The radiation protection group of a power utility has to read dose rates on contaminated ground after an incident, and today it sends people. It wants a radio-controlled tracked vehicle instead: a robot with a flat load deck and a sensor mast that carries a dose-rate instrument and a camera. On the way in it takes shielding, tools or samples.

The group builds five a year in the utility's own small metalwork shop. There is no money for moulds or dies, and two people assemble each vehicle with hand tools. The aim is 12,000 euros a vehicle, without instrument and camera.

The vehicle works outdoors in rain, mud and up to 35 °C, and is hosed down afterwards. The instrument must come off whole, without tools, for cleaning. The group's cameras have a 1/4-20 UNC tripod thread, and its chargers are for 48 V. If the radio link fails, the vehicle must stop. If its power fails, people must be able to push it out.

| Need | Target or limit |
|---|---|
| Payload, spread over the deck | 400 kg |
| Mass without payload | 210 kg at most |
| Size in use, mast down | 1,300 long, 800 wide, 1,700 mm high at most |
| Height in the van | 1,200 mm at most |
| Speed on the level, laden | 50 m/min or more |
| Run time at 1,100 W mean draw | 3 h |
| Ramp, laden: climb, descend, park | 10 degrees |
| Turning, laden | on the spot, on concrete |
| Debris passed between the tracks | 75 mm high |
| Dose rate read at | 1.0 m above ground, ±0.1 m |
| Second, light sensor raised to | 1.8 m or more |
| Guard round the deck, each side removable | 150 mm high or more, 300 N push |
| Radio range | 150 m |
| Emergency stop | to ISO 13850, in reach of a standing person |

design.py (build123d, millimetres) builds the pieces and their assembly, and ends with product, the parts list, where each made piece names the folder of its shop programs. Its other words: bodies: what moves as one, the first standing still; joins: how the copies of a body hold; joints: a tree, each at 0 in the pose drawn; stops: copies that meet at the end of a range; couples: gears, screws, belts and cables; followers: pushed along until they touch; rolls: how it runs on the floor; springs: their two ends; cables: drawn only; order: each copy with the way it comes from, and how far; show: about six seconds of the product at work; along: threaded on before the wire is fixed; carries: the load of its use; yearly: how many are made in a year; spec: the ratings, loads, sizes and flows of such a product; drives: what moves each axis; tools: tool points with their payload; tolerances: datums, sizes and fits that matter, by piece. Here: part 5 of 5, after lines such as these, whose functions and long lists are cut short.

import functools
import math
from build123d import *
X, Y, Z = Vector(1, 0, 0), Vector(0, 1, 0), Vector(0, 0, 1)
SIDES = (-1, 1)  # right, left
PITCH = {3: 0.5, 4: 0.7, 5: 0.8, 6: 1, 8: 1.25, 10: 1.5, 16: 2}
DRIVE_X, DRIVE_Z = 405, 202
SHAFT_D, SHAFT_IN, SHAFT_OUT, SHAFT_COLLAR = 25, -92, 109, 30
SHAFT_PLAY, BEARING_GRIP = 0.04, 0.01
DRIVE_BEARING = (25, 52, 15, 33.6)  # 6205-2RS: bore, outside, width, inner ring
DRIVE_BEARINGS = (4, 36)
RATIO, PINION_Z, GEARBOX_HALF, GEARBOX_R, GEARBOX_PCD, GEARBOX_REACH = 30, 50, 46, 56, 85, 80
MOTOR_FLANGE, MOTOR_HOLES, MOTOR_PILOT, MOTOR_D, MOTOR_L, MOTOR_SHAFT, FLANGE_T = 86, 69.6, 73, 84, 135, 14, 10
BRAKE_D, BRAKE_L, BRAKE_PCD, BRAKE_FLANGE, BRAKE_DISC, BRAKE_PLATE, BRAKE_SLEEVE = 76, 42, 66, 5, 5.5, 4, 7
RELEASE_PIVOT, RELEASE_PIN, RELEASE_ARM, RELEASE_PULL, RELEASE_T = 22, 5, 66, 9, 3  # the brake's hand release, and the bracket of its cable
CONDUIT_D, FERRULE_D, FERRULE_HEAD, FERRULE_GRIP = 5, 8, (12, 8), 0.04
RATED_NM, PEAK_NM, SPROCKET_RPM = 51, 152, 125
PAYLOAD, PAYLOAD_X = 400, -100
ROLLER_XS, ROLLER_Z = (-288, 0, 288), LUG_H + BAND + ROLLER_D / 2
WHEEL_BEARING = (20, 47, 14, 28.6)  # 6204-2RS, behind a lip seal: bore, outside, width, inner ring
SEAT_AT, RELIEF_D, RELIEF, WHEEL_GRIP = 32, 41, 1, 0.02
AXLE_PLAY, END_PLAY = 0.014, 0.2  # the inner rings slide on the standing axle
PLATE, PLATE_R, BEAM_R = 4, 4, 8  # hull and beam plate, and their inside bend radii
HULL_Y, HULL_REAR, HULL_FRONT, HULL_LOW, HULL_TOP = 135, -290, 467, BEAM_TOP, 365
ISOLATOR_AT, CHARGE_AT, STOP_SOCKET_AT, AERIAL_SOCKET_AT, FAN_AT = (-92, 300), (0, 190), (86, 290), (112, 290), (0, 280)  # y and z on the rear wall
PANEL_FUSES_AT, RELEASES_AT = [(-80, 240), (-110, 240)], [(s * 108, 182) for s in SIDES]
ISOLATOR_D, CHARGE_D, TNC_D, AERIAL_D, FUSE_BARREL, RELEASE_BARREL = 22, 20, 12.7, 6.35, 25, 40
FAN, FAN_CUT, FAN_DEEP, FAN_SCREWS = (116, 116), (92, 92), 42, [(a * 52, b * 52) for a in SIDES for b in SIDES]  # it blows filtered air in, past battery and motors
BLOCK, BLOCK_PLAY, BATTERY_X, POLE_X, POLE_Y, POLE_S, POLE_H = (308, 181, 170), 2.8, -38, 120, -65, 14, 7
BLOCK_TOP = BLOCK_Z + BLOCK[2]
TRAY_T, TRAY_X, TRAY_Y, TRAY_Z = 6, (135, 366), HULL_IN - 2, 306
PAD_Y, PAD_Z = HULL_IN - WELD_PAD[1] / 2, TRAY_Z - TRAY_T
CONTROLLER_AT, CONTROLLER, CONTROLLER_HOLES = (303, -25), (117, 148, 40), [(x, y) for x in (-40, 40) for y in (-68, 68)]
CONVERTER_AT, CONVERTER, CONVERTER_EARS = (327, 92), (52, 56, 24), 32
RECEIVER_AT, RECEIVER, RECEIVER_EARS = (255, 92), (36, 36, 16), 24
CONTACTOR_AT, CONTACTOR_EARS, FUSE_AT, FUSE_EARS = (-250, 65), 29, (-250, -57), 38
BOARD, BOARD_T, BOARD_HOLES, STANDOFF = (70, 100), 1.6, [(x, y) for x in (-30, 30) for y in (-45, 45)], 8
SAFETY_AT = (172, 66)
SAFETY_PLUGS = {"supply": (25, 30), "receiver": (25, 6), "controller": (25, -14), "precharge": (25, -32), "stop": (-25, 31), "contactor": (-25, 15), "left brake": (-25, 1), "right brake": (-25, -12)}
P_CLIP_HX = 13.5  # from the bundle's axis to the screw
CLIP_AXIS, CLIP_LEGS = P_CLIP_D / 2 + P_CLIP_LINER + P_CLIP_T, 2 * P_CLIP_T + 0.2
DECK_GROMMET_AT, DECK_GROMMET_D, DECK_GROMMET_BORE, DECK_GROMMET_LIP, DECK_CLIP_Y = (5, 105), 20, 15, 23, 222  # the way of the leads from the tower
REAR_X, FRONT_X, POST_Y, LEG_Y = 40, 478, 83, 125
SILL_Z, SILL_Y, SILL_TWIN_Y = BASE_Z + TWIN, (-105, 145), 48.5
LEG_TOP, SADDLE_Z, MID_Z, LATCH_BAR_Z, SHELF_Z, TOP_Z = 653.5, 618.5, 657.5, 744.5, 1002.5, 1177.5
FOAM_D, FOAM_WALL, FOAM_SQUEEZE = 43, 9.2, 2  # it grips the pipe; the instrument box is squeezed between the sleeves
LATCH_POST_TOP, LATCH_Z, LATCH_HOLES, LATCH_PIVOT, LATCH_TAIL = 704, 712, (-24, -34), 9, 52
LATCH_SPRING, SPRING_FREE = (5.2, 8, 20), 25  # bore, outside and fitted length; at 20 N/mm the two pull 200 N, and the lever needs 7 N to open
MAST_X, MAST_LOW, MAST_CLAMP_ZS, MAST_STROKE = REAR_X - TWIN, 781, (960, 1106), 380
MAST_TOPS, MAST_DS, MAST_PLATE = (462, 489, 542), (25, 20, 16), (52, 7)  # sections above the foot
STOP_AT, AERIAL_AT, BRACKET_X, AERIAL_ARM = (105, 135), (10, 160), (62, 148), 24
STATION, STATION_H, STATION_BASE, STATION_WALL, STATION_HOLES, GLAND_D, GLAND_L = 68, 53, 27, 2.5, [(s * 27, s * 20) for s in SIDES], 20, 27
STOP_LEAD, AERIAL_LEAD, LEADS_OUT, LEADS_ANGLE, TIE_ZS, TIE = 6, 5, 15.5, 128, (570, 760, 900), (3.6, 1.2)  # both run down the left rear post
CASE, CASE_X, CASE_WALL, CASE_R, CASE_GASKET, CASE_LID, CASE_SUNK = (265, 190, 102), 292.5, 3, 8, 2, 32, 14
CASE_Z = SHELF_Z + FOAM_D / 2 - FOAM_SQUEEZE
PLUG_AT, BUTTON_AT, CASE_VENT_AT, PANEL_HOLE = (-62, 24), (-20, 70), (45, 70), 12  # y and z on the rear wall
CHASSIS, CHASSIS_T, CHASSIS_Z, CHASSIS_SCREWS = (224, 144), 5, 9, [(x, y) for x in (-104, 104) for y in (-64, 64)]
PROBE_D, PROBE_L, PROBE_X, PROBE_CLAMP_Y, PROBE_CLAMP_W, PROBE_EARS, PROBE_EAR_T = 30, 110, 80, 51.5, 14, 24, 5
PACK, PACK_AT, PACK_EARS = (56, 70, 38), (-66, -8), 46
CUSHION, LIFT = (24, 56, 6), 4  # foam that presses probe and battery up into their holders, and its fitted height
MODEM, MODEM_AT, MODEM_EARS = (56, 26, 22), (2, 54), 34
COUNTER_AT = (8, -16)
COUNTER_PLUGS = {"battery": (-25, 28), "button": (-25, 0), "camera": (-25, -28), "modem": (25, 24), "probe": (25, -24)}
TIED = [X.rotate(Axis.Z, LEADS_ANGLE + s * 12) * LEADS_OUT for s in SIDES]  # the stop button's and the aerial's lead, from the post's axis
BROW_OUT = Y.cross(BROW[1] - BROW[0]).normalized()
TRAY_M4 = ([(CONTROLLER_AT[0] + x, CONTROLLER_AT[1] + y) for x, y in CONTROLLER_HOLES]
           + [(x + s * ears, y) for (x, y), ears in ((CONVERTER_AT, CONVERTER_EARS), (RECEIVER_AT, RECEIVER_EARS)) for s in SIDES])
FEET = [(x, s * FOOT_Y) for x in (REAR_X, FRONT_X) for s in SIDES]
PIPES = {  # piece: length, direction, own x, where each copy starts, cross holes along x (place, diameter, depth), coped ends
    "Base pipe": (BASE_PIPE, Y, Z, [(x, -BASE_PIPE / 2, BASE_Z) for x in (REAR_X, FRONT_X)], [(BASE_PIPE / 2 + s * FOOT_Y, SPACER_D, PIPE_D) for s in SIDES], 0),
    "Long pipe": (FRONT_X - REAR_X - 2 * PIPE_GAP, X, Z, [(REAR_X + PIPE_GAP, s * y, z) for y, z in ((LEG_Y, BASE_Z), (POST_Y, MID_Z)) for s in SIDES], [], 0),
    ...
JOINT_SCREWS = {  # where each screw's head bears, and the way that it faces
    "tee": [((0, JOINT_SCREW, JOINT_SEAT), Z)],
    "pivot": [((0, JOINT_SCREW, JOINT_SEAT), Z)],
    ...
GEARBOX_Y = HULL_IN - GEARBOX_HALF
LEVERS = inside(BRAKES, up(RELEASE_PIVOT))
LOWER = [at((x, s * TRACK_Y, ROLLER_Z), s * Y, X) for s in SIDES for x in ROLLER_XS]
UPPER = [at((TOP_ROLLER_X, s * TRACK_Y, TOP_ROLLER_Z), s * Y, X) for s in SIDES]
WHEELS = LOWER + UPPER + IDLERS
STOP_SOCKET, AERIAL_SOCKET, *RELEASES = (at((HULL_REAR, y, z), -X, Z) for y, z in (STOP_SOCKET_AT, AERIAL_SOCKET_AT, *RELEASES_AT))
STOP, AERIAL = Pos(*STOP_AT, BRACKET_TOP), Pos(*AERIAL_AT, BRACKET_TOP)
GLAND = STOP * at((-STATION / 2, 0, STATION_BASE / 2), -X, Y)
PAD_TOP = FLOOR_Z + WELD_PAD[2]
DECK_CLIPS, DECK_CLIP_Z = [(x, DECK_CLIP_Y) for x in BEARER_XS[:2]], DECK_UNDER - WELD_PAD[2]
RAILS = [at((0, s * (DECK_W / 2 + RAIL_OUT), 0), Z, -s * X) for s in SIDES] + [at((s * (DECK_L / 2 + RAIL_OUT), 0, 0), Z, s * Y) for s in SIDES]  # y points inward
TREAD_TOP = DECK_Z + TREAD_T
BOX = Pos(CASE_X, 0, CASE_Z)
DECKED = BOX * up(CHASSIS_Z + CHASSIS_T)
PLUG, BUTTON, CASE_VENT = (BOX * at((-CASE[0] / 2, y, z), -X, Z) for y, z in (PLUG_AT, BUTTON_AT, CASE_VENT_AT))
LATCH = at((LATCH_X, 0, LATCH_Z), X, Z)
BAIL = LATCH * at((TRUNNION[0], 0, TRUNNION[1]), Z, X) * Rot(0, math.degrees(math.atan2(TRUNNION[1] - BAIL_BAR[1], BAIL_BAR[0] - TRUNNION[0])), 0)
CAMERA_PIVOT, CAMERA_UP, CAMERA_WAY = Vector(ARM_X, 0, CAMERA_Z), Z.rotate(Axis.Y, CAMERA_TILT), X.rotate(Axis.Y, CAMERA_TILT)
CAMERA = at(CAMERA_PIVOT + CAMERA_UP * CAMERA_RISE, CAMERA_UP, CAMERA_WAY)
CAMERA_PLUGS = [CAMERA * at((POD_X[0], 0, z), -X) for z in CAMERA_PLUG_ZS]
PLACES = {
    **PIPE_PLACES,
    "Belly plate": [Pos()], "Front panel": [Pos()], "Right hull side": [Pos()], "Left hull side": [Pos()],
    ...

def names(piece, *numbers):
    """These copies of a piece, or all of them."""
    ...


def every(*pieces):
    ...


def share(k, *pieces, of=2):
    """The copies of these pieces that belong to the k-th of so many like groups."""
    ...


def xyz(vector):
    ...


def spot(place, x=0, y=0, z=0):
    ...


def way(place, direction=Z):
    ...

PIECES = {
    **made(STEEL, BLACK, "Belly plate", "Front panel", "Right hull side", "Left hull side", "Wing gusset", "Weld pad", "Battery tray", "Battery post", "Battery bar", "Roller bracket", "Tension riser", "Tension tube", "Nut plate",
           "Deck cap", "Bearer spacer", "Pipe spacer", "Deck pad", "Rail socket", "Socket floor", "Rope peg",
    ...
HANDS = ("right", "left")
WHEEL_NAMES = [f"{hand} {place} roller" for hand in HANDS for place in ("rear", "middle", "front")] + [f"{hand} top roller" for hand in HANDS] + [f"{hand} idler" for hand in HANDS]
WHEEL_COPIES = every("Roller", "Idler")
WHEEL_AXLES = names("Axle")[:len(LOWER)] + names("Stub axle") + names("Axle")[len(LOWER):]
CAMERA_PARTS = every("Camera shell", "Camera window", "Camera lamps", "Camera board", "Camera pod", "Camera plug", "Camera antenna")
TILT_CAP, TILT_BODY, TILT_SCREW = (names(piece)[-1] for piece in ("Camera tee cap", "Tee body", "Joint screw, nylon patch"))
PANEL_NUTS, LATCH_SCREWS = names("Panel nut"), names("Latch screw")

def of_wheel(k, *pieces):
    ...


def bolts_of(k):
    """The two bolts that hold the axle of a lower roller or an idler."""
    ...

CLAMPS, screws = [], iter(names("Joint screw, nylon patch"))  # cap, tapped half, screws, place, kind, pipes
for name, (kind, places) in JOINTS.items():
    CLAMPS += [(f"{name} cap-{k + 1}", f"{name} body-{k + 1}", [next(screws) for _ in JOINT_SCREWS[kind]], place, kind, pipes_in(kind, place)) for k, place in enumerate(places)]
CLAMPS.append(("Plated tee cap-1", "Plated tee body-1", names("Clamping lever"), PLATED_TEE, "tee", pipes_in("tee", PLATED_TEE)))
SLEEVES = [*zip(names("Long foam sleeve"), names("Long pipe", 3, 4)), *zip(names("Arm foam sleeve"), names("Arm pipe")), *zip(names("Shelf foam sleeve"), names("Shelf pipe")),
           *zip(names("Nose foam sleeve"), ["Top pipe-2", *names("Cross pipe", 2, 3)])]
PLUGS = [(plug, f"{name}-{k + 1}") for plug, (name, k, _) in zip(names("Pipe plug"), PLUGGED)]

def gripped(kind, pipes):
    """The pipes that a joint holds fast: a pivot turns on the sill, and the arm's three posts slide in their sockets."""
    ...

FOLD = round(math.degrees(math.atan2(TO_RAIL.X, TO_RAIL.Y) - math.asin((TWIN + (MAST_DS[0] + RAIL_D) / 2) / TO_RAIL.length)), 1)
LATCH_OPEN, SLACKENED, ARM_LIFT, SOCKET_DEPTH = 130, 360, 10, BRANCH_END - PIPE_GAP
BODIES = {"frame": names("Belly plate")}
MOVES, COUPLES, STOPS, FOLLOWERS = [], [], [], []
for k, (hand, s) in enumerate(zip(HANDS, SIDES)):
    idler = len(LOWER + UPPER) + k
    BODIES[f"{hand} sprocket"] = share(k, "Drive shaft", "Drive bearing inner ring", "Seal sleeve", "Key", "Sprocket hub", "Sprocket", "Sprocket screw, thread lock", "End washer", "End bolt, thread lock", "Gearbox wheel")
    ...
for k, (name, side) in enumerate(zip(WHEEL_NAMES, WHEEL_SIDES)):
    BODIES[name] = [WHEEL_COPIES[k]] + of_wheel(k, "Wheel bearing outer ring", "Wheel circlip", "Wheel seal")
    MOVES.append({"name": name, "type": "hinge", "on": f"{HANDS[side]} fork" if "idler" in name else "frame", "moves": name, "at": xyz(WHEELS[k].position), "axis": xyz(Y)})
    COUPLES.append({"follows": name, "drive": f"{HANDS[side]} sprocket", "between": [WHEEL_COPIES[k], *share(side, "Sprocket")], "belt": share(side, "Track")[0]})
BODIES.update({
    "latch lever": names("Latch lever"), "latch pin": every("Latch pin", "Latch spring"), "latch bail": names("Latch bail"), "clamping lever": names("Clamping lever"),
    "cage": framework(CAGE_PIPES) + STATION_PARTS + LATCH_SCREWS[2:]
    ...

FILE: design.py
MOVES += [
    {"name": "latch lever", "type": "hinge", "on": "frame", "moves": "latch lever", "at": xyz(spot(LATCH, z=LATCH_PIVOT)), "axis": xyz(way(LATCH, Y)), "range": [0, LATCH_OPEN], "holds_by": "hand"},
    {"name": "latch pin", "type": "hinge", "on": "latch lever", "moves": "latch pin", "at": xyz(BAIL.position), "axis": xyz(way(LATCH, -Y)), "range": [-5, 180]},
    {"name": "latch bail", "type": "slide", "on": "latch pin", "moves": "latch bail", "at": xyz(BAIL.position), "axis": xyz(way(BAIL, X)), "range": [LATCH_SPRING[2] - SPRING_FREE, 2], "after": {"latch lever": LATCH_OPEN}},
    {"name": "cage", "type": "hinge", "on": "frame", "moves": "cage", "at": [REAR_X, 0, SILL_Z], "axis": xyz(-Y), "range": [0, FOLD], "after": {"latch lever": LATCH_OPEN}, "holds_by": "hand"},
    {"name": "clamping lever", "type": "screw", "on": "cage", "moves": "clamping lever", "at": xyz(PLACES["Clamping lever"][0].position), "axis": xyz(-X), "pitch": PITCH[6], "range": [0, 11 * 360], "comes_out": True,
     "holds_by": every("Clamping lever", "Plated tee cap")},
    {"name": "arm", "type": "slide", "on": "cage", "moves": "arm", "at": [REAR_X, 0, SHELF_Z], "axis": xyz(Z), "range": [0, SOCKET_DEPTH + 2], "comes_out": True, "after": {"clamping lever": SLACKENED},
     "holds_by": every("Plated tee cap", "Centre post")},
    {"name": "box", "type": "slide", "on": "cage", "moves": "box", "at": xyz(BOX.position), "axis": xyz(-Y), "range": [0, CASE[1] + FOAM_D], "loose": True, "after": {"clamping lever": SLACKENED, "arm": ARM_LIFT}},
    {"name": "mast lower stage", "type": "slide", "on": "arm", "moves": "mast middle", "at": [MAST_X, 0, MAST_LOW + MAST_TOPS[0]], "axis": xyz(Z), "range": [0, MAST_STROKE], "holds_by": every("Lower mast collet", "Mast middle")},
    {"name": "mast upper stage", "type": "slide", "on": "mast middle", "moves": "mast top", "at": [MAST_X, 0, MAST_LOW + MAST_TOPS[1]], "axis": xyz(Z), "range": [0, MAST_STROKE], "holds_by": every("Upper mast collet", "Mast top")},
    # With the box in place, the camera meets its lid at -38 and 75 degrees.
    {"name": "camera tilt", "type": "hinge", "on": "arm", "moves": "camera clamp", "at": xyz(CAMERA_PIVOT), "axis": xyz(Y), "range": [-58, 123], "holds_by": [TILT_CAP, "Top pipe-3"]},
    {"name": "camera pan", "type": "hinge", "on": "camera clamp", "moves": "camera", "at": xyz(CAMERA.position), "axis": xyz(CAMERA_UP), "range": [-90, 90], "holds_by": ["Pan disc spring-1", "Pan screw, thread lock-1"]}]
FOLLOWERS.append({"joint": "latch pin", "between": every("Latch bail", "Latch hook"), "pushed": True})
SPRINGS = [{"copy": copy, "from": ["latch pin", xyz(place.position)], "to": ["latch bail", xyz(spot(place, z=LATCH_SPRING[2]))]} for copy, place in zip(names("Latch spring"), PLACES["Latch spring"])]
STOPS += [{"joint": "camera pan", "at": s * 90, "between": every("Pan stop pin", "Camera post")} for s in SIDES]
STOPS += [{"joint": "cage", "at": 0, "between": ["Front post-1", "Tee body-3"]}, {"joint": "cage", "at": FOLD, "between": ["Mast tube-1", "End rail-1"]},
          {"joint": "clamping lever", "at": 0, "between": every("Clamping lever", "Plated tee cap")}, {"joint": "arm", "at": 0, "between": every("Centre post", "Plated tee body")}]
FLOOR_PADS, WALL_PADS, DECK_PADS = (names("Weld pad")[a:b] for a, b in ((0, 4), (4, 12), (12, 14)))
RAIL_COPIES, RAIL_BARS = every("Side rail", "End rail"), every("Side rail bar", "End rail bar")


def joined(how, firsts, seconds):
    """Each of the firsts with its own second, or with the one that it shares with its neighbours."""
    return [[first, seconds[k * len(seconds) // len(firsts)], how] for k, first in enumerate(firsts)]


# All welds are MIG fillets; the rail plates and the battery tray are stitched, and the welds of spacers, rail plugs and deck caps are dressed flush.
# The four pads under the electrics tray are tacked while they are screwed to it.
# The hull's seams are closed all round, and the grooves between its lips and wings are welded full and dressed flat for the gasket; no bead is drawn
# The emblem is stuck on with thin foam tape, and the foam pads and strips by their own backing; neither layer is drawn
# Both faces of the hull's wall are bedded in flange sealant under each gearbox and bearing housing
JOINS = [
    *[[side, plate_, "weld"] for side in every("Right hull side", "Left hull side") for plate_ in every("Belly plate", "Front panel")], ["Front panel-1", "Belly plate-1", "weld"],
    *[[part, "Belly plate-1", "weld"] for part in FLOOR_PADS + every("Battery tray", "Battery post")],
    *joined("weld", WALL_PADS, every("Right hull side", "Left hull side") * 2),
    *joined("weld", names("Wing gusset"), every("Right hull side", "Left hull side")), *joined("weld", names("Beam strap"), names("Crossmember") * 2),
    *[[member, other, "weld"] for member in names("Crossmember") for other in every("Belly plate", "Track beam")],
    *[[skid, other, "weld"] for skid in names("Tail skid") for other in ("Belly plate-1", "Crossmember-1")],
    *[pair for a, b in (("Roller bracket", "Track beam"), ("Weld nut", "Roller bracket"), ("Tension riser", "Track beam"), ("Tension tube", "Tension riser"), ("Nut plate", "Tension tube"), ("Slide bar", "Idler fork"),
                              ("Beam web", "Track beam"), ("Beam strap", "Track beam"), ("Socket floor", "Rail socket"), ("Bearer spacer", "Tower bearer"), ("Pipe spacer", "Base pipe"), ("Deck cap", "Deck side"))
      for pair in joined("weld", names(a), names(b))],
    *[[tube, side, "weld"] for tube in every("Deck end", "Deck bearer", "Tower bearer") for side in names("Deck side")],
    *joined("weld", names("Deck pad"), names("Deck bearer", 1, 2, 3)), *joined("weld", DECK_PADS, names("Deck bearer", 1, 2)),
    *joined("weld", names("Rail socket"), every("Deck side", "Deck end")), *joined("weld", names("Rope peg"), names("Deck side") * 2),
    *joined("weld", RAIL_BARS, RAIL_COPIES), *joined("weld", names("Rail plug"), RAIL_COPIES), *joined("weld", names("Rail plate"), RAIL_COPIES), *joined("weld", names("Rail plate"), RAIL_BARS),
    ["Stop bracket-1", "Shelf pipe-2", "weld"], *joined("clamp", names("Cable tie"), ["Rear post-2"]), ["Deck grommet-1", "Tread plate-1", "snap"],
    *joined("press", names("Wheel bearing outer ring"), WHEEL_COPIES), *joined("press", names("Wheel seal"), WHEEL_COPIES), *joined("snap", names("Wheel circlip"), WHEEL_COPIES),
    *joined("press", names("Drive bearing inner ring"), names("Drive shaft")), *joined("press", names("Shaft seal"), names("Bearing housing")), *joined("snap", names("Drive circlip"), names("Bearing housing")),
    ["Grommet-1", "Electrics tray-1", "snap"], ["Emblem disc-1", "Emblem backing-1", "glue"], ["Battery pad-1", "Battery bar-1", "glue"], *joined("glue", names("Cushion"), names("Instrument plate")),
    *joined("crimp", names("Rivet nut"), names("Front post")), *joined("press", names("Release ferrule"), names("Release bracket")),
    *joined("glue", names("Battery liner", 1, 2, 3, 4), names("Battery tray")), *joined("glue", names("Battery liner", 5, 6), names("Battery post")),
    ["Isolator key-1", "Isolator body-1", "press"],  # the key is held by the switch's own bayonet
    ["Pan stop pin-1", "Camera shell-1", "press"], [TILT_CAP, "Camera post-1", "clamp"], ["Plated tee body-1", "Cross pipe-1", "clamp"],
    *[[copy, pipe, "press"] for copy, pipe in PLUGS + SLEEVES],
    *[[cap, pipe, "clamp"] for cap, _, _, _, kind, pipes in CLAMPS for pipe in gripped(kind, pipes)],
]


def put(copies, source=None, travel=40, **more):
    return {"put": [copies] if isinstance(copies, str) else copies, **({} if source is None else {"from": xyz(source), "travel": travel}), **more}


def group(name, *steps):
    return {"group": name, "steps": list(steps)}


def wheel_steps(k):
    out = way(WHEELS[k])
    outer, inner, clips, seals = (of_wheel(k, piece) for piece in ("Wheel bearing outer ring", "Wheel bearing inner ring", "Wheel circlip", "Wheel seal"))
    return group(WHEEL_NAMES[k], put(WHEEL_COPIES[k]), put([outer[1], inner[1]], -out), put(clips[1], -out), put(WHEEL_AXLES[k], out, 130), put([outer[0], inner[0]], out), put(clips[0], out),
                 put(seals[0], out), put(seals[1], -out))


def axle_bolts(k):
    return [put(bolt, way(WHEELS[k]) * s, 30) for bolt, s in zip(bolts_of(k), (1, -1))]


def running_gear(k):
    out, top, idler = Y * SIDES[k], len(LOWER) + k, len(LOWER + UPPER) + k
    steps = [put(share(k, "Track skid"), -Z, 50), *[put(share(2 * k + n, "Skid screw, nylon patch", of=4), Y * s, 30) for n, s in enumerate(SIDES)]]
    for n in range(k * len(ROLLER_XS), (k + 1) * len(ROLLER_XS)):
        steps += [wheel_steps(n), put(f"@{WHEEL_NAMES[n]}", -Z, 70), *axle_bolts(n)]
    return steps + [
        wheel_steps(top), put(f"@{WHEEL_NAMES[top]}", out, 140), put(share(k, "Stub axle bolt"), out, 140),
        wheel_steps(idler), group(f"{HANDS[k]} fork", put(share(k, "Idler fork")), put(share(k, "Slide bar"), X), put(f"@{WHEEL_NAMES[idler]}", -X, 90), *axle_bolts(idler)), put(f"@{HANDS[k]} fork", -X, 130),
        group(f"{HANDS[k]} adjuster", put(share(k, "Tension screw")), put(share(k, "Tension locknut"), -X, 70)), put(f"@{HANDS[k]} adjuster", X, 70)]


def drive(k):
    out, hand = Y * SIDES[k], HANDS[k]
    outer, inner, keys = share(k, "Drive bearing outer ring"), share(k, "Drive bearing inner ring"), share(k, "Key")
    return [
        group(f"{hand} gearmotor", put(share(k, "Gearbox housing", "Gearbox wheel", "Gearbox layshaft", "Gearbox pinion", "Output bearing", "Layshaft bearing", "Pinion bearing")),
              put(share(k, "Motor case", "Motor stator", "Motor rotor", "Motor bearing", "Hall encoder board"), -X), put(share(k, "Motor screw, thread lock"), -X, 160),
              put(share(k, "Brake body", "Brake plate", "Brake disc", "Brake lever"), -X), put(share(k, "Release bracket"), -X), put(share(k, "Brake screw, thread lock"), -X, 60),
              put(share(k, "Release ferrule"), -X)),
        group(f"{hand} shaft", put(share(k, "Drive shaft")), put([outer[0], inner[0]], -out, 120), put([outer[1], inner[1]], out, 80)),
        group(f"{hand} cartridge", put(share(k, "Bearing housing")), put(f"@{hand} shaft", -out, 120), put(share(k, "Drive circlip"), -out, 110), put(share(k, "Seal sleeve"), out, 70),
              put(share(k, "Shaft seal"), out, 70), put(keys, X, 60)),
        put(f"@{hand} gearmotor", path=[xyz(out * -18), xyz(X * -110), xyz(Z * 250)]), put(f"@{hand} cartridge", out, 260), put(share(k, "Housing screw, thread lock"), out, 120),
        put(share(k, "Sprocket hub"), out, 60), put(share(k, "Sprocket"), out), put(share(k, "Sprocket screw, thread lock"), out), put(share(k, "End washer"), out), put(share(k, "End bolt, thread lock"), out),
        put(share(k, "Track"), in_place="wound")]


def clamp_steps(clamp):
    """The tapped half, the cap and the screws of one joint. A corner's tapped half is in place already."""
    cap, body, screws, place, kind, pipes = clamp
    if kind == "corner":
        steps = [put(cap, way(place, -(Y + Z).normalized()), 20)]
    elif abs(place.position.X - FRONT_X) + abs(place.position.Z - MID_Z) < 1:  # beside a front leg
        steps = [put(body, -way(place), 20), put(cap, path=[xyz(way(place) * 13), xyz(Z * 40)])]
    else:
        steps = [put(body, -way(place), 20), put(cap, way(place), 20)]
    if "Mast tube-1" in pipes:
        return steps + [put(screws, path=[xyz(way(place) * 32), xyz(X * -80)])]
    return steps + [put(screw, way(place, facing), 25) for screw, (_, facing) in zip(screws, JOINT_SCREWS[kind])]


def tower_steps():
    """Pipes are laid in the jig stage by stage, from the base up; each joint is closed as soon as its pipes are there."""
    sleeved, laid, open_ = {pipe: sleeve for sleeve, pipe in SLEEVES}, set(), list(CLAMPS)
    stages = [(names("Base pipe"), Z), (names("Pipe spacer"), Z), (names("Long pipe", 1, 2), Z), (names("Corner body", 1, 2), Z), (names("Sill pipe"), Z), (names("Front leg"), Z), (names("Saddle pipe"), Z), (names("Latch post"), Z),
              (names("Rear post"), Z), (names("Front post"), Z), (names("Cross pipe", 1), Z), (names("Corner body", 3, 4), X), (names("Long pipe", 3), -Y), (names("Long pipe", 4), Y), (names("Latch pipe"), X),
              (names("Centre post"), Z), (names("Shelf pipe"), Z), (names("Cross pipe", 2, 3), Z), (names("Upper post"), Z), (names("Top pipe", 1), Z), (names("Arm pipe"), Z), (names("Top pipe", 2), Z), (names("Top pipe", 3), Z), (["@mast"], -X)]
    members = {"@mast": names("Mast tube")}
    steps = [group("mast", put(every("Mast tube", "Mast middle", "Mast top", "Lower mast collet", "Upper mast collet")))]
    for pipes, source in stages:
        for pipe in pipes:
            if pipe in sleeved:
                length, along = PIPES[pipe.rpartition("-")[0]][:2]
                welded = [put("Stop bracket-1", Y)] if pipe == "Shelf pipe-2" else []
                steps.append(group(f"padded {pipe}", put(pipe), *welded, put(sleeved[pipe], along, length)))
            steps.append(put(f"@padded {pipe}" if pipe in sleeved else pipe, source))
            laid.update(members.get(pipe, [pipe]))
        for clamp in [c for c in open_ if laid.issuperset(c[5])]:
            steps += clamp_steps(clamp)
            open_.remove(clamp)
    return steps + [put(plug, way(place), 20) for plug, place in zip(names("Pipe plug"), PLACES["Pipe plug"])]


def clip_steps(source, *numbers):
    return [put(names("P-clip band", *numbers) + names("P-clip liner", *numbers), path=[xyz(source * 10)]), put(names("Clip washer", *numbers), source, 80), put(names("Clip screw, nylon patch", *numbers), source, 80)]


def rail_steps(k):
    name, inward = f"rail {k + 1}", way(RAILS[k], Y)
    return [group(name, put(RAIL_COPIES[k]), put(RAIL_BARS[k], -Z, 150), put(names("Rail plate", k + 1), inward), put(share(k, "Rail plug", of=len(RAILS)), -Z)),
            put(f"@{name}", Z, 70), put(share(k, "Rail screw, nylon patch", of=len(RAILS)), -inward)]


ORDER = [
    put("Belly plate-1"), put("Front panel-1", X), put("Right hull side-1", -Y), put("Left hull side-1", Y), put(names("Crossmember"), -Z), put("Track beam-1", -Y), put("Track beam-2", Y),
    put(names("Tail skid"), -Z), put(names("Beam web"), -Z, 90), put(names("Beam strap"), Z), *[put(share(k, "Wing gusset"), Y * s, 70) for k, s in enumerate(SIDES)],
    put(names("Roller bracket"), Z), *[put(nut, path=[xyz(Z * 40), xyz(Y * (s * 100))]) for nut, s in zip(names("Weld nut"), SIDES)], put(names("Tension riser"), Z), put(names("Tension tube"), Z), put(names("Nut plate"), X),
    put(FLOOR_PADS, Z), put(WALL_PADS, Z, 80), put("Battery tray-1", path=[xyz(Z * 30)]), put(names("Battery post"), Z, 240),
    *running_gear(0), *running_gear(1), *drive(0), *drive(1),
    put(every("Contactor", "Fuse holder"), path=[xyz(Z * 30), xyz(X * 24), xyz(Z * 220)]), put(names("Pad screw, nylon patch", 1, 2, 3, 4), Z, 20),
    put("Isolator body-1", path=[xyz(X * 60), xyz(Z * 120)]), put("Isolator nut-1", -X), put("Isolator key-1", -X),
    put(every("Charge socket", "Stop socket", "Aerial socket", "Panel fuse", "Release body", "Release handle"), -X, 50), put(every("Charge socket nut", "Aerial socket nut") + PANEL_NUTS[3:], X),
    put("Filter fan-1", -X, 50), put(names("Filter screw, nylon patch")[:len(FAN_SCREWS)], -X), put("Outlet filter-1", BROW_OUT), put(names("Filter screw, nylon patch")[len(FAN_SCREWS):], BROW_OUT),
    *clip_steps(Z, 1, 2, 3, 4),
    *[put(liner, way(place), 20) for liner, place in zip(names("Battery liner"), PLACES["Battery liner"])], put("Battery pack-1", Z, 250),
    group("clamp bar", put("Battery bar-1"), put("Battery pad-1", -Z)), put("@clamp bar", Z, 70), put(names("Bar screw, nylon patch"), Z, 70),
    group("electrics", put("Electrics tray-1"), put("Grommet-1", Z), put(every("Motor controller", "Converter", "Radio receiver"), Z), put(names("Module screw, nylon patch")[:len(TRAY_M4)], Z), put(share(0, "Standoff"), Z),
          put("Safety board-1", Z), put(share(0, "Board screw"), Z)),
    put("@electrics", Z, 90), put(names("Pad screw, nylon patch", 5, 6, 7, 8), Z, 80),
    put("Lid gasket-1", Z), put(names("Lid spacer"), Z), put("Hull lid-1", Z), put(names("Lid screw, nylon patch"), Z),
    group("deck", put("Deck side-1"), put(every("Deck end", "Deck bearer", "Tower bearer"), Y), put("Deck side-2", Y), *[put(cap, way(place)) for cap, place in zip(names("Deck cap"), PLACES["Deck cap"])],
          put(names("Bearer spacer"), Z), put(every("Deck pad", "Rail socket", "Rope peg") + DECK_PADS, -Z, 70), put(names("Socket floor"), -Z), put("Tread plate-1", Z), put(names("Blind rivet"), Z),
          put("Deck grommet-1", Z), *clip_steps(-Z, 5, 6)),
    put("@deck", Z, 100),
    *[put(names(piece)[k::2], path=[xyz(Z * -32), xyz(Y * (s * 200))]) for piece in ("Deck washer", "Deck bolt, thread lock") for k, s in enumerate(SIDES)],
    group("tower", *tower_steps(),
          put("Latch hook-1", Z), put(LATCH_SCREWS[2], Z, 20), put(every("Latch base", "Latch lever", "Latch pin", "Latch bail", "Latch spring"), path=[xyz(Z * 10), xyz(X * 40)]), put(LATCH_SCREWS[:2], X),
          put(names("Rivet nut"), X), put(names("Emblem spacer"), X), put("Emblem backing-1", X), put(names("Emblem screw, nylon patch"), X), put("Emblem disc-1", X),
          put("Stop box-1", Z), put(names("Stop box screw, nylon patch"), Z), put("Stop gland-1", -X, 12), put(every("Stop box lid", "Stop button head"), Z), put("Receiver aerial-1", Z), put("Aerial nut-1", -Z)),
    put(names("Tower foot"), Z), put("@tower", Z, 100), put(names("Tower bolt"), Z, 80), *[put(nut, path=[xyz(Z * -20), xyz(Y * math.copysign(150, y))]) for nut, (_, y) in zip(names("Tower nut"), FEET)],
    *[step for k in range(len(RAILS)) for step in rail_steps(k)],
    put(every("Stop plug", "Aerial plug"), -X), put(names("Cable tie"), in_place="tied"),
    group("instruments", put("Instrument plate-1"), put(share(1, "Standoff"), Z), put("Counter board-1", Z), put(share(1, "Board screw"), Z), put(names("Cushion"), Z), put(every("Geiger probe", "Instrument battery", "Modem"), Z),
          put(every("Probe clamp", "Pack cover"), Z, 50), put(share(0, "Plate screw, nylon patch") + names("Module screw, nylon patch")[len(TRAY_M4):], Z, 50)),
    group("box", put("Instrument case-1"), put(every("Power button", "Supply socket", "Case vent"), -X),
          put(PANEL_NUTS[:3], X), put("Case handle-1", -Y), put(names("Handle screw"), -Y), put(names("Handle washer"), Y), put(names("Handle nut"), Y),
          put("@instruments", Z, 110), put(share(1, "Plate screw, nylon patch"), Z, 110), put("Case gasket-1", Z), put("Case lid-1", Z), put(names("Case screw"), Z)),
    put("@box", -Y, 250), put("Supply plug-1", path=[xyz(X * -12), xyz(Y * -100)]),
    group("camera", put(CAMERA_PARTS), *[put(copy, -CAMERA_UP) for copy in every("Pan stop pin", "Pan washer", "Camera post") + names("Pan disc spring")[::-1] + names("Pan screw, thread lock")]),
    put(TILT_BODY, -CAMERA_WAY, 20), put("@camera", CAMERA_UP), *[put(copy, CAMERA_WAY) for copy in (TILT_CAP, *every("Tilt disc spring", "Post screw, nylon patch"), TILT_SCREW)],
]


def lead(d, colour, *corners, frame=Pos(), on=("frame",)):
    """A cable along these corners, bent at 3.2 diameters. on names the body at each corner; the last name holds for the rest."""
    points = [spot(frame, *corner) for corner in corners]
    bodies = [*on, *[on[-1]] * len(points)][:len(points)]
    ways = [(b - a).normalized() for a, b in zip(points, points[1:])]
    route = [(bodies[0], points[0], ways[0])]
    for body, point, a, b in zip(bodies[1:], points[1:], ways, ways[1:]):
        back = 3.2 * d * math.tan(math.radians(a.get_angle(b)) / 2)
        route += [(body, point - a * back, a), (body, point + b * back, b)] if back > 0.01 else [(body, point, a)]
    route.append((bodies[-1], points[-1], ways[-1]))
    return {"d": d, "finish": f"{colour} rubber", "through": [[body, xyz(point), xyz(heading)] for body, point, heading in route]}


def down_to(spot_, z, height):
    """The last two corners of a lead that comes down on its plug from this height."""
    return (*spot_, height), (*spot_, z)


def safety_plug(name, height, aside=0):
    return down_to(Vector(SAFETY_AT).add(SAFETY_PLUGS[name]).add(Y * aside).to_tuple()[:2], TRAY_Z + STANDOFF + BOARD_T, height)


def counter_plug(name, height):
    return down_to(Vector(COUNTER_AT).add(COUNTER_PLUGS[name]).to_tuple()[:2], STANDOFF + BOARD_T, height)


def clipped(side, out, rise):
    """The corners of a lead that runs forward through the clips on one wall, so far outward and up from their axis."""
    return [(x, side * (PAD_Y - P_CLIP_HX + out), PAD_Z + CLIP_AXIS + rise) for x in (-180, 25)]


def down_the_post(k, side):
    """The corners of one of the two leads from the shelf: through the ties, past the corner joint, through the deck and its clips."""
    post = [Vector(REAR_X, POST_Y, z) + TIED[k] * out for z, out in ((920, 1), (720, 1), (690, 1.25), (625, 1.25), (595, 1), (550, 1))]
    x, y, z = DECK_GROMMET_AT[0] + 3 * side, DECK_CLIP_Y - P_CLIP_HX + 2.9 * side, DECK_CLIP_Z - CLIP_AXIS
    return *post, (x, DECK_GROMMET_AT[1] + 3 * side, 490), (x, DECK_GROMMET_AT[1], 440), (x, DECK_GROMMET_AT[1], 382), (x, y, 382), (-30, y, 382), (-70, y, z), (-335 - 20 * side, y, z)


def into_plug(socket):
    return down_to(spot(socket, z=30).to_tuple()[:2], spot(socket, x=52).Z, DECK_CLIP_Z - CLIP_AXIS)


POLE_Z, TERMINALS_X, MOTOR_Z = BLOCK_TOP + POLE_H / 2, CONTROLLER_AT[0] - CONTROLLER[0] / 2, DRIVE_Z + PINION_Z
PLUS_X, MINUS_X, POLE_TOP = BATTERY_X - POLE_X, BATTERY_X + POLE_X, BLOCK_TOP + POLE_H
OUTLET_Y, BRAKE_Y, SHAFT_X = GEARBOX_Y - MOTOR_D / 2 - 7, GEARBOX_Y - BRAKE_D / 2, 125  # leads rise at SHAFT_X, between battery and tray
STUD_X, FUSE_TOP, CONTACTOR_TOP, ISOLATOR_END, SOCKET_END = FUSE_AT[0], PAD_TOP + 28, PAD_TOP + 60, HULL_REAR + PLATE + 40, HULL_REAR + 13
(FUSE_IN, FUSE_OUT), (SWITCH_IN, SWITCH_OUT), (MAKE_IN, MAKE_OUT) = ((y + step, y - step) for y, step in ((FUSE_AT[1], 20), (ISOLATOR_AT[0], 12), (CONTACTOR_AT[1], -10)))  # y of the studs
(CHARGE_FUSE, CONTROL_FUSE), FUSE_END, SWITCH_Z = PANEL_FUSES_AT, HULL_REAR + FUSE_BARREL, ISOLATOR_AT[1]
CONVERTER_TOP, WALL_END, PACK_TOP = TRAY_Z + CONVERTER[2], 13 - CASE[0] / 2, LIFT + PACK[2]
PLUG_Z, BUTTON_Z = (z - CHASSIS_Z - CHASSIS_T for _, z in (PLUG_AT, BUTTON_AT))
PLUG_END, RELEASE_Y, RELEASE_Z = spot(PLUG, 52, 0, 30), *RELEASES_AT[1]

# Supply rails
#   48 V  battery 70 Ah > 60 A fuse > isolator > contactor > motor controller; 29 A rated, 86 A for seconds; 10 mm2
#   48 V  isolator > 10 A panel fuse > converter, 1.2 A; charge socket > 10 A panel fuse > 60 A fuse > battery, 8 A; 1.5 mm2
#   48 V  converter's input > safety board: relay and 47 ohm > the controller's capacitors, 1.1 A for half a second before the contactor shuts;
#         a diode beside them takes the motors' braking current back to the battery while it is open; 1.5 mm2
#   24 V  converter > fan, 0.2 A, and safety board with its self-resetting fuse: contactor coil 0.2 A and two brakes 0.63 A each, all behind the stop button
#    5 V  safety board > its controller chip and the radio receiver, 0.06 A; the motor controller feeds the Hall sensors
#   12 V  instrument battery 11.1 V 7 Ah > 2 A fuse > power button > counter board, 0.8 A: camera 0.45 A, modem 0.27 A; both take 9 to 15 V
#   12 V  charger, in place of the camera's plug > pins 3 and 4 of the M12 socket > the battery's protection board, 2 A; 2 x 0.5 mm2
#    5 V  counter board > its counter chip and the Geiger probe, 0.04 A
# Loads and inputs
#   right and left motor   motor controller, channels 1 and 2, 14 A rated and 43 A peak   3 x 4 mm2 each, through the tray's grommet
#   Hall encoders          motor controller, Hall and thermistor inputs    7 x 0.14 mm2 each, through the grommet
#   right and left brake   safety board, one MOSFET each                   2 x 0.34 mm2 each, through the grommet
#   contactor              safety board, one MOSFET and the mirror input   4 x 0.34 mm2, in the left clips
#   stop button            one contact in the coils' supply, the other in the controller's enable line   4 x 0.5 mm2, down the left rear post, under the deck, in the left clips
#   release handles        their switches lie in the enable line too       2 x 0.25 mm2, along the rear wall
#   fan                    converter                                       2 x 0.25 mm2, in the left clips
#   radio receiver         safety board, which passes the commands on      3 x 0.25 mm2; coaxial lead to its aerial, beside the stop button's
#   Geiger probe, modem    counter board, pulse input and serial port      3 and 4 x 0.25 mm2
#   camera                 counter board, pins 1 and 2 of the M12 socket   two leads of 0.5 mm2, with 250 mm of slack in a loop behind the box
# The small fuses, the charge socket and the brake releases are worked from outside. Two plugs and six bolts free deck and tower, and ten screws the lid.
CABLES = [
    lead(6, "red", (PLUS_X - POLE_S / 2, POLE_Y, POLE_Z), (-211, POLE_Y, POLE_Z), (-211, FUSE_IN, 206), *down_to((STUD_X, FUSE_IN), FUSE_TOP, 206)),
    lead(6, "red", (STUD_X, FUSE_OUT, FUSE_TOP), (STUD_X, FUSE_OUT, 205), (-224, SWITCH_IN, 245), (-224, SWITCH_IN, SWITCH_Z), (ISOLATOR_END, SWITCH_IN, SWITCH_Z)),
    lead(6, "red", (ISOLATOR_END, SWITCH_OUT, SWITCH_Z), (-224, SWITCH_OUT, SWITCH_Z), (-224, SWITCH_OUT, 345), (-224, MAKE_IN, 345), (-224, MAKE_IN, 265), *down_to((STUD_X, MAKE_IN), CONTACTOR_TOP, 230)),
    lead(6, "red", (STUD_X, MAKE_OUT, CONTACTOR_TOP), (STUD_X, MAKE_OUT, 230), (-214, MAKE_OUT - 8, 270), (-214, MAKE_OUT - 8, 355), (-214, -107.6, 355), (-204, -107.6, PAD_Z + CLIP_AXIS), clipped(-1, -1.9, 0)[1],
         (SHAFT_X, -102, POLE_Z), (180, -80, POLE_Z), (TERMINALS_X, -80, POLE_Z)),
    lead(6, "black", (MINUS_X + POLE_S / 2, POLE_Y, POLE_Z), (TERMINALS_X, POLE_Y, POLE_Z)),
    *[lead(d, colour, (x, s * OUTLET_Y, MOTOR_Z), (x, s * y, MOTOR_Z), (x, s * y, z), (TERMINALS_X, s * y, z)) for s in SIDES for d, colour, x, y, z in ((8, "orange", 211, 7, 325), (4, "grey", 222, 4, 314))],
    *[lead(3, "black", (165, s * BRAKE_Y, MOTOR_Z), (165, s * 3, MOTOR_Z), (204, s * 3, MOTOR_Z), (204, s * 3, z), *safety_plug(f"{hand} brake", z)) for s, hand, z in zip(SIDES, HANDS, (340, 346))],
    *[lead(CONDUIT_D, "black", spot(handle, z=14 - RELEASE_BARREL), (-230, s * RELEASE_Y, RELEASE_Z), (-170, eye.Y, eye.Z), (SHAFT_X, eye.Y, eye.Z), eye, on=(f"{hand} release", *["frame"] * 3, f"{hand} brake lever"))
      for s, hand, handle, lever in zip(SIDES, HANDS, RELEASES, LEVERS) for eye in [spot(lever, 0, -RELEASE_ARM, 2)]],
    lead(3, "yellow", (-256, -RELEASE_Y, RELEASE_Z + 5), (-256, -RELEASE_Y, 222), (-280, -94, 222), (-280, 60, 222), (-256, RELEASE_Y, 222), (-256, RELEASE_Y, RELEASE_Z + 5)),
    lead(3, "yellow", (-264, RELEASE_Y, RELEASE_Z + 5), (-264, RELEASE_Y, 205), (-262, RELEASE_Y - 14, 240), (-262, STOP_SOCKET_AT[0], STOP_SOCKET_AT[1] - 3), (SOCKET_END, STOP_SOCKET_AT[0], STOP_SOCKET_AT[1] - 3)),
    lead(4, "yellow", (SOCKET_END, STOP_SOCKET_AT[0], STOP_SOCKET_AT[1] + 2), (-255, STOP_SOCKET_AT[0], STOP_SOCKET_AT[1] + 2), *clipped(1, -2.2, 2.2), (110, 100, 345), *safety_plug("stop", 345)),
    lead(4, "black", (STUD_X + 20, CONTACTOR_AT[1], 185), (-208, CONTACTOR_AT[1], 185), (-204, 107, 215), (-204, 107, 280), *clipped(1, -2.2, -2.2), (70, 101, 306), (SHAFT_X, 88, 336), *safety_plug("contactor", 336)),

    lead(3, "black", (SOCKET_END, *AERIAL_SOCKET_AT), (-250, *AERIAL_SOCKET_AT), *clipped(1, 2.2, -2.2), (100, 114, 306), (SHAFT_X, 120, 350), (225, 120, 350), *down_to((RECEIVER_AT[0], 102), TRAY_Z + RECEIVER[2], 350)),
    lead(3, "red", (HULL_REAR + FAN_DEEP, 40, 320), (-234, 40, 320), (-234, 100, 320), *clipped(1, 2.2, 2.2), (100, 112, 358), *down_to((310, 108), CONVERTER_TOP, 358)),
    lead(3, "red", (ISOLATOR_END - 4, SWITCH_OUT, SWITCH_Z - 5), (ISOLATOR_END - 4, SWITCH_OUT, 265), (ISOLATOR_END - 4, *CONTROL_FUSE), (FUSE_END, *CONTROL_FUSE)),
    lead(3, "red", (FUSE_END - 5, CONTROL_FUSE[0] - 5, CONTROL_FUSE[1]), (FUSE_END - 5, -126, CONTROL_FUSE[1]), (-210, -124, 250), (-198, -113, 306), *clipped(-1, 3.2, -1.7), (SHAFT_X, -112, 306), (SHAFT_X, -112, 364),
         *down_to((340, 110), CONVERTER_TOP, 364)),
    lead(3, "black", (MINUS_X + 3, POLE_Y, POLE_TOP), (MINUS_X + 3, POLE_Y, 356), *down_to((327, 70), CONVERTER_TOP, 356)),
    lead(3, "red", (346, 104, CONVERTER_TOP), (346, 104, 351), (346, 40, 351), *safety_plug("precharge", 351, 2)),
    lead(3, "red", (TERMINALS_X + 7, -80, TRAY_Z + 24), (TERMINALS_X + 7, -80, 345), (225, 20, 345), *safety_plug("precharge", 345, -2)),
    lead(4, "grey", (310, CONVERTER_AT[1], CONVERTER_TOP), (310, CONVERTER_AT[1], 346), *safety_plug("supply", 346)),
    lead(4, "grey", (RECEIVER_AT[0] - RECEIVER[0] / 2, 80, 313), (223, 80, 313), (223, 80, 340), *safety_plug("receiver", 340)),
    lead(4, "grey", (TERMINALS_X, 28, 314), (228, 28, 314), (228, 28, 341), *safety_plug("controller", 341)),
    lead(3, "red", (SOCKET_END, 3, CHARGE_AT[1]), (-258, 3, CHARGE_AT[1]), (-258, 3, 226), (-254, -58, 226), (-252, *CHARGE_FUSE), (FUSE_END, *CHARGE_FUSE)),
    lead(3, "red", (FUSE_END - 5, CHARGE_FUSE[0], CHARGE_FUSE[1] - 5), (FUSE_END - 5, CHARGE_FUSE[0], 229), (FUSE_END - 3, FUSE_OUT, FUSE_TOP - 4), (STUD_X - 5, FUSE_OUT, FUSE_TOP - 4)),
    lead(3, "black", (SOCKET_END, -3, CHARGE_AT[1]), (-226, -3, CHARGE_AT[1]), (-216, -118, 205), (-216, -118, 310), *clipped(-1, 3.2, 1.7), (45, -112, 338), *down_to((MINUS_X - 3, POLE_Y), POLE_TOP, 338)),
    lead(STOP_LEAD, "black", spot(GLAND, z=15 - STATION / 2), (20, STOP_AT[1], GLAND.position.Z), (20, STOP_AT[1], 975), *down_the_post(0, 1), *into_plug(STOP_SOCKET), on=(*["cage"] * 9, "frame")),
    lead(AERIAL_LEAD, "black", spot(AERIAL, z=-13), (*AERIAL_AT, 965), (8, 112, 948), *down_the_post(1, -1), *into_plug(AERIAL_SOCKET), on=(*["cage"] * 9, "frame")),
    *[lead(*way_, frame=DECKED, on=("box",)) for way_ in (
        (4, "red", (-56, 8, PACK_TOP), (-56, 8, 60), *counter_plug("battery", 60)),
        (3, "red", (WALL_END, PLUG_AT[0] + 3, PLUG_Z), (-106, PLUG_AT[0] + 3, PLUG_Z), (-106, PLUG_AT[0] + 3, 58), *down_to((-76, -28), PACK_TOP, 58)),
        (4, "yellow", (WALL_END, BUTTON_AT[0], BUTTON_Z), (-90, BUTTON_AT[0], BUTTON_Z), *counter_plug("button", 58)),
        (4, "grey", (WALL_END, PLUG_AT[0] - 1, PLUG_Z), (-45, PLUG_AT[0] - 1, PLUG_Z), (-45, -56, 40), *counter_plug("camera", 40)),
        (4, "grey", (MODEM_AT[0] + MODEM[0] / 2, MODEM_AT[1], 14), (45, MODEM_AT[1], 14), (45, 40, 40), *counter_plug("modem", 40)),
        (4, "black", (PROBE_X, -PROBE_L / 2, LIFT + PROBE_D / 2), (PROBE_X, -74, LIFT + PROBE_D / 2), (PROBE_X, -74, 54), *counter_plug("probe", 54)))],
    *[lead(3, colour, spot(plug, z=22), spot(plug, z=22 + out), (x, y, TOP_Z - 32), (x, y + 8, CASE_Z + 4), (x - 8, y + 56, CASE_Z + 4), (x - 16, y + 56, TOP_Z - 44),
           *down_to((PLUG_END.X + dx, PLUG_END.Y), PLUG_END.Z, PLUG_END.Z + 22), on=("camera", "camera", *["cage"] * 4, "box"))
      for colour, plug, out, x, y, dx in zip(("red", "white"), CAMERA_PLUGS, (22, 12), (140, 148), (-6, 6), (-1.6, 1.6))],
]


def seats(d, zs, band):
    return [{"at": [d / 2, 0, z], "size": band} for z in zs]


# Bearing seats: k6 on the turning shafts and H7 in their housings; g6 on the standing axles and N7 in their wheels
K6, G6, N7, WHEEL_SEAT_ZS = [-0.008, 0.005], [-0.006, 0.007], [-0.013, 0.012], [s * (SEAT_AT + WHEEL_BEARING[2] / 2) for s in SIDES]
DRIVE_SEAT_ZS = [z + DRIVE_BEARING[2] / 2 for z in DRIVE_BEARINGS]
TOLERANCES = {
    **{piece: {"features": seats(WHEEL_BEARING[0] - AXLE_PLAY, WHEEL_SEAT_ZS, G6)} for piece in ("Axle", "Stub axle")},
    **{piece: {"features": seats(WHEEL_BEARING[1] - WHEEL_GRIP, WHEEL_SEAT_ZS, N7)} for piece in ("Roller", "Idler")},
    "Drive shaft": {"features": seats(SHAFT_D + BEARING_GRIP, DRIVE_SEAT_ZS, K6)},
    "Bearing housing": {"features": seats(DRIVE_BEARING[1], DRIVE_SEAT_ZS[:1], "H7")},
}

product = {
    "name": "Tracked radiation survey robot",
    "yearly": 5,
    "pieces": PIECES,
    "bodies": BODIES,
    "joins": JOINS,
    "joints": MOVES,
    "stops": STOPS,
    "couples": COUPLES,
    "followers": FOLLOWERS,
    "springs": SPRINGS,
    "rolls": {"along": xyz(X), "wheels": [[name, copy] for name, copy in zip(WHEEL_NAMES, WHEEL_COPIES) if "front" in name], "driven_by": "right front roller"},
    # 1.85 N m and 5.5 at peak through 30:1 at 92 %: 1340 N rated or 3980 N peak from both tracks; 60 m/min unladen, 57 laden on the level and 48 at rated torque.
    # At the peak the crown wheel carries 47 N m, 1480 N on its teeth, and the helical wheel 3290 N: 280 MPa at the roots and 940 on the flanks, where case-hardened steel bears 860 and 1470.
    # With the full payload it needs 22 N m a side on the level, climbs 7 degrees at rated torque and 15 with 79 N m, and turns on the spot with 93 to 136 N m at a friction of 0.5 to 0.8.
    # The brakes hold 1960 N, a slope of 20 degrees laden; with the tracks' drag they stop it at 0.44 g. The controller must hold starts to a ramp of 0.1 g, as the motors' peak would rear it up. A lost link stops it on a ramp of 0.1 g first, and it reverses at 30 m/min at most.
    "drives": [{"joint": f"{hand} sprocket", "by": share(k, "Motor stator", "Motor rotor"), "rated": RATED_NM, "peak": PEAK_NM, "speed": 6 * SPROCKET_RPM, "brake": True} for k, hand in enumerate(HANDS)],
    # The full payload is spread over the whole deck, or has its centre no further back than PAYLOAD_X and 200 mm up: the robot then tips backward at 25 degrees or 0.47 g.
    # A load that lies wholly behind the tower is limited to 200 kg: the robot then tips backward onto its tail skids at 21 degrees or 0.38 g, and goes down slopes forward.
    "tools": [{"on": "Tread plate-1", "at": [PAYLOAD_X, 0, TREAD_TOP], "payload_kg": PAYLOAD}],
    "cables": CABLES,
    "tolerances": TOLERANCES,
    "order": ORDER,
    "show": [{"move": {"right sprocket": 540, "left sprocket": 540}, "seconds": 2},
             {"move": {"mast lower stage": 260, "mast upper stage": 200, "camera pan": -60}, "seconds": 1},
             {"move": {"camera pan": 60, "camera tilt": -20}, "seconds": 1},
             {"move": {"mast lower stage": 0, "mast upper stage": 0, "camera pan": 0, "camera tilt": 0}, "seconds": 1},
             {"move": {"right sprocket": 0, "left sprocket": 0}, "seconds": 1.5}],
    "carries": [{"on": ["Tread plate-1"], "newtons": 9.81 * PAYLOAD}],
    "spec": {"grams": 170000, "volts": 48, "watts": 1100, "run_hours": 3, "use": "vehicle, outdoor"},
}
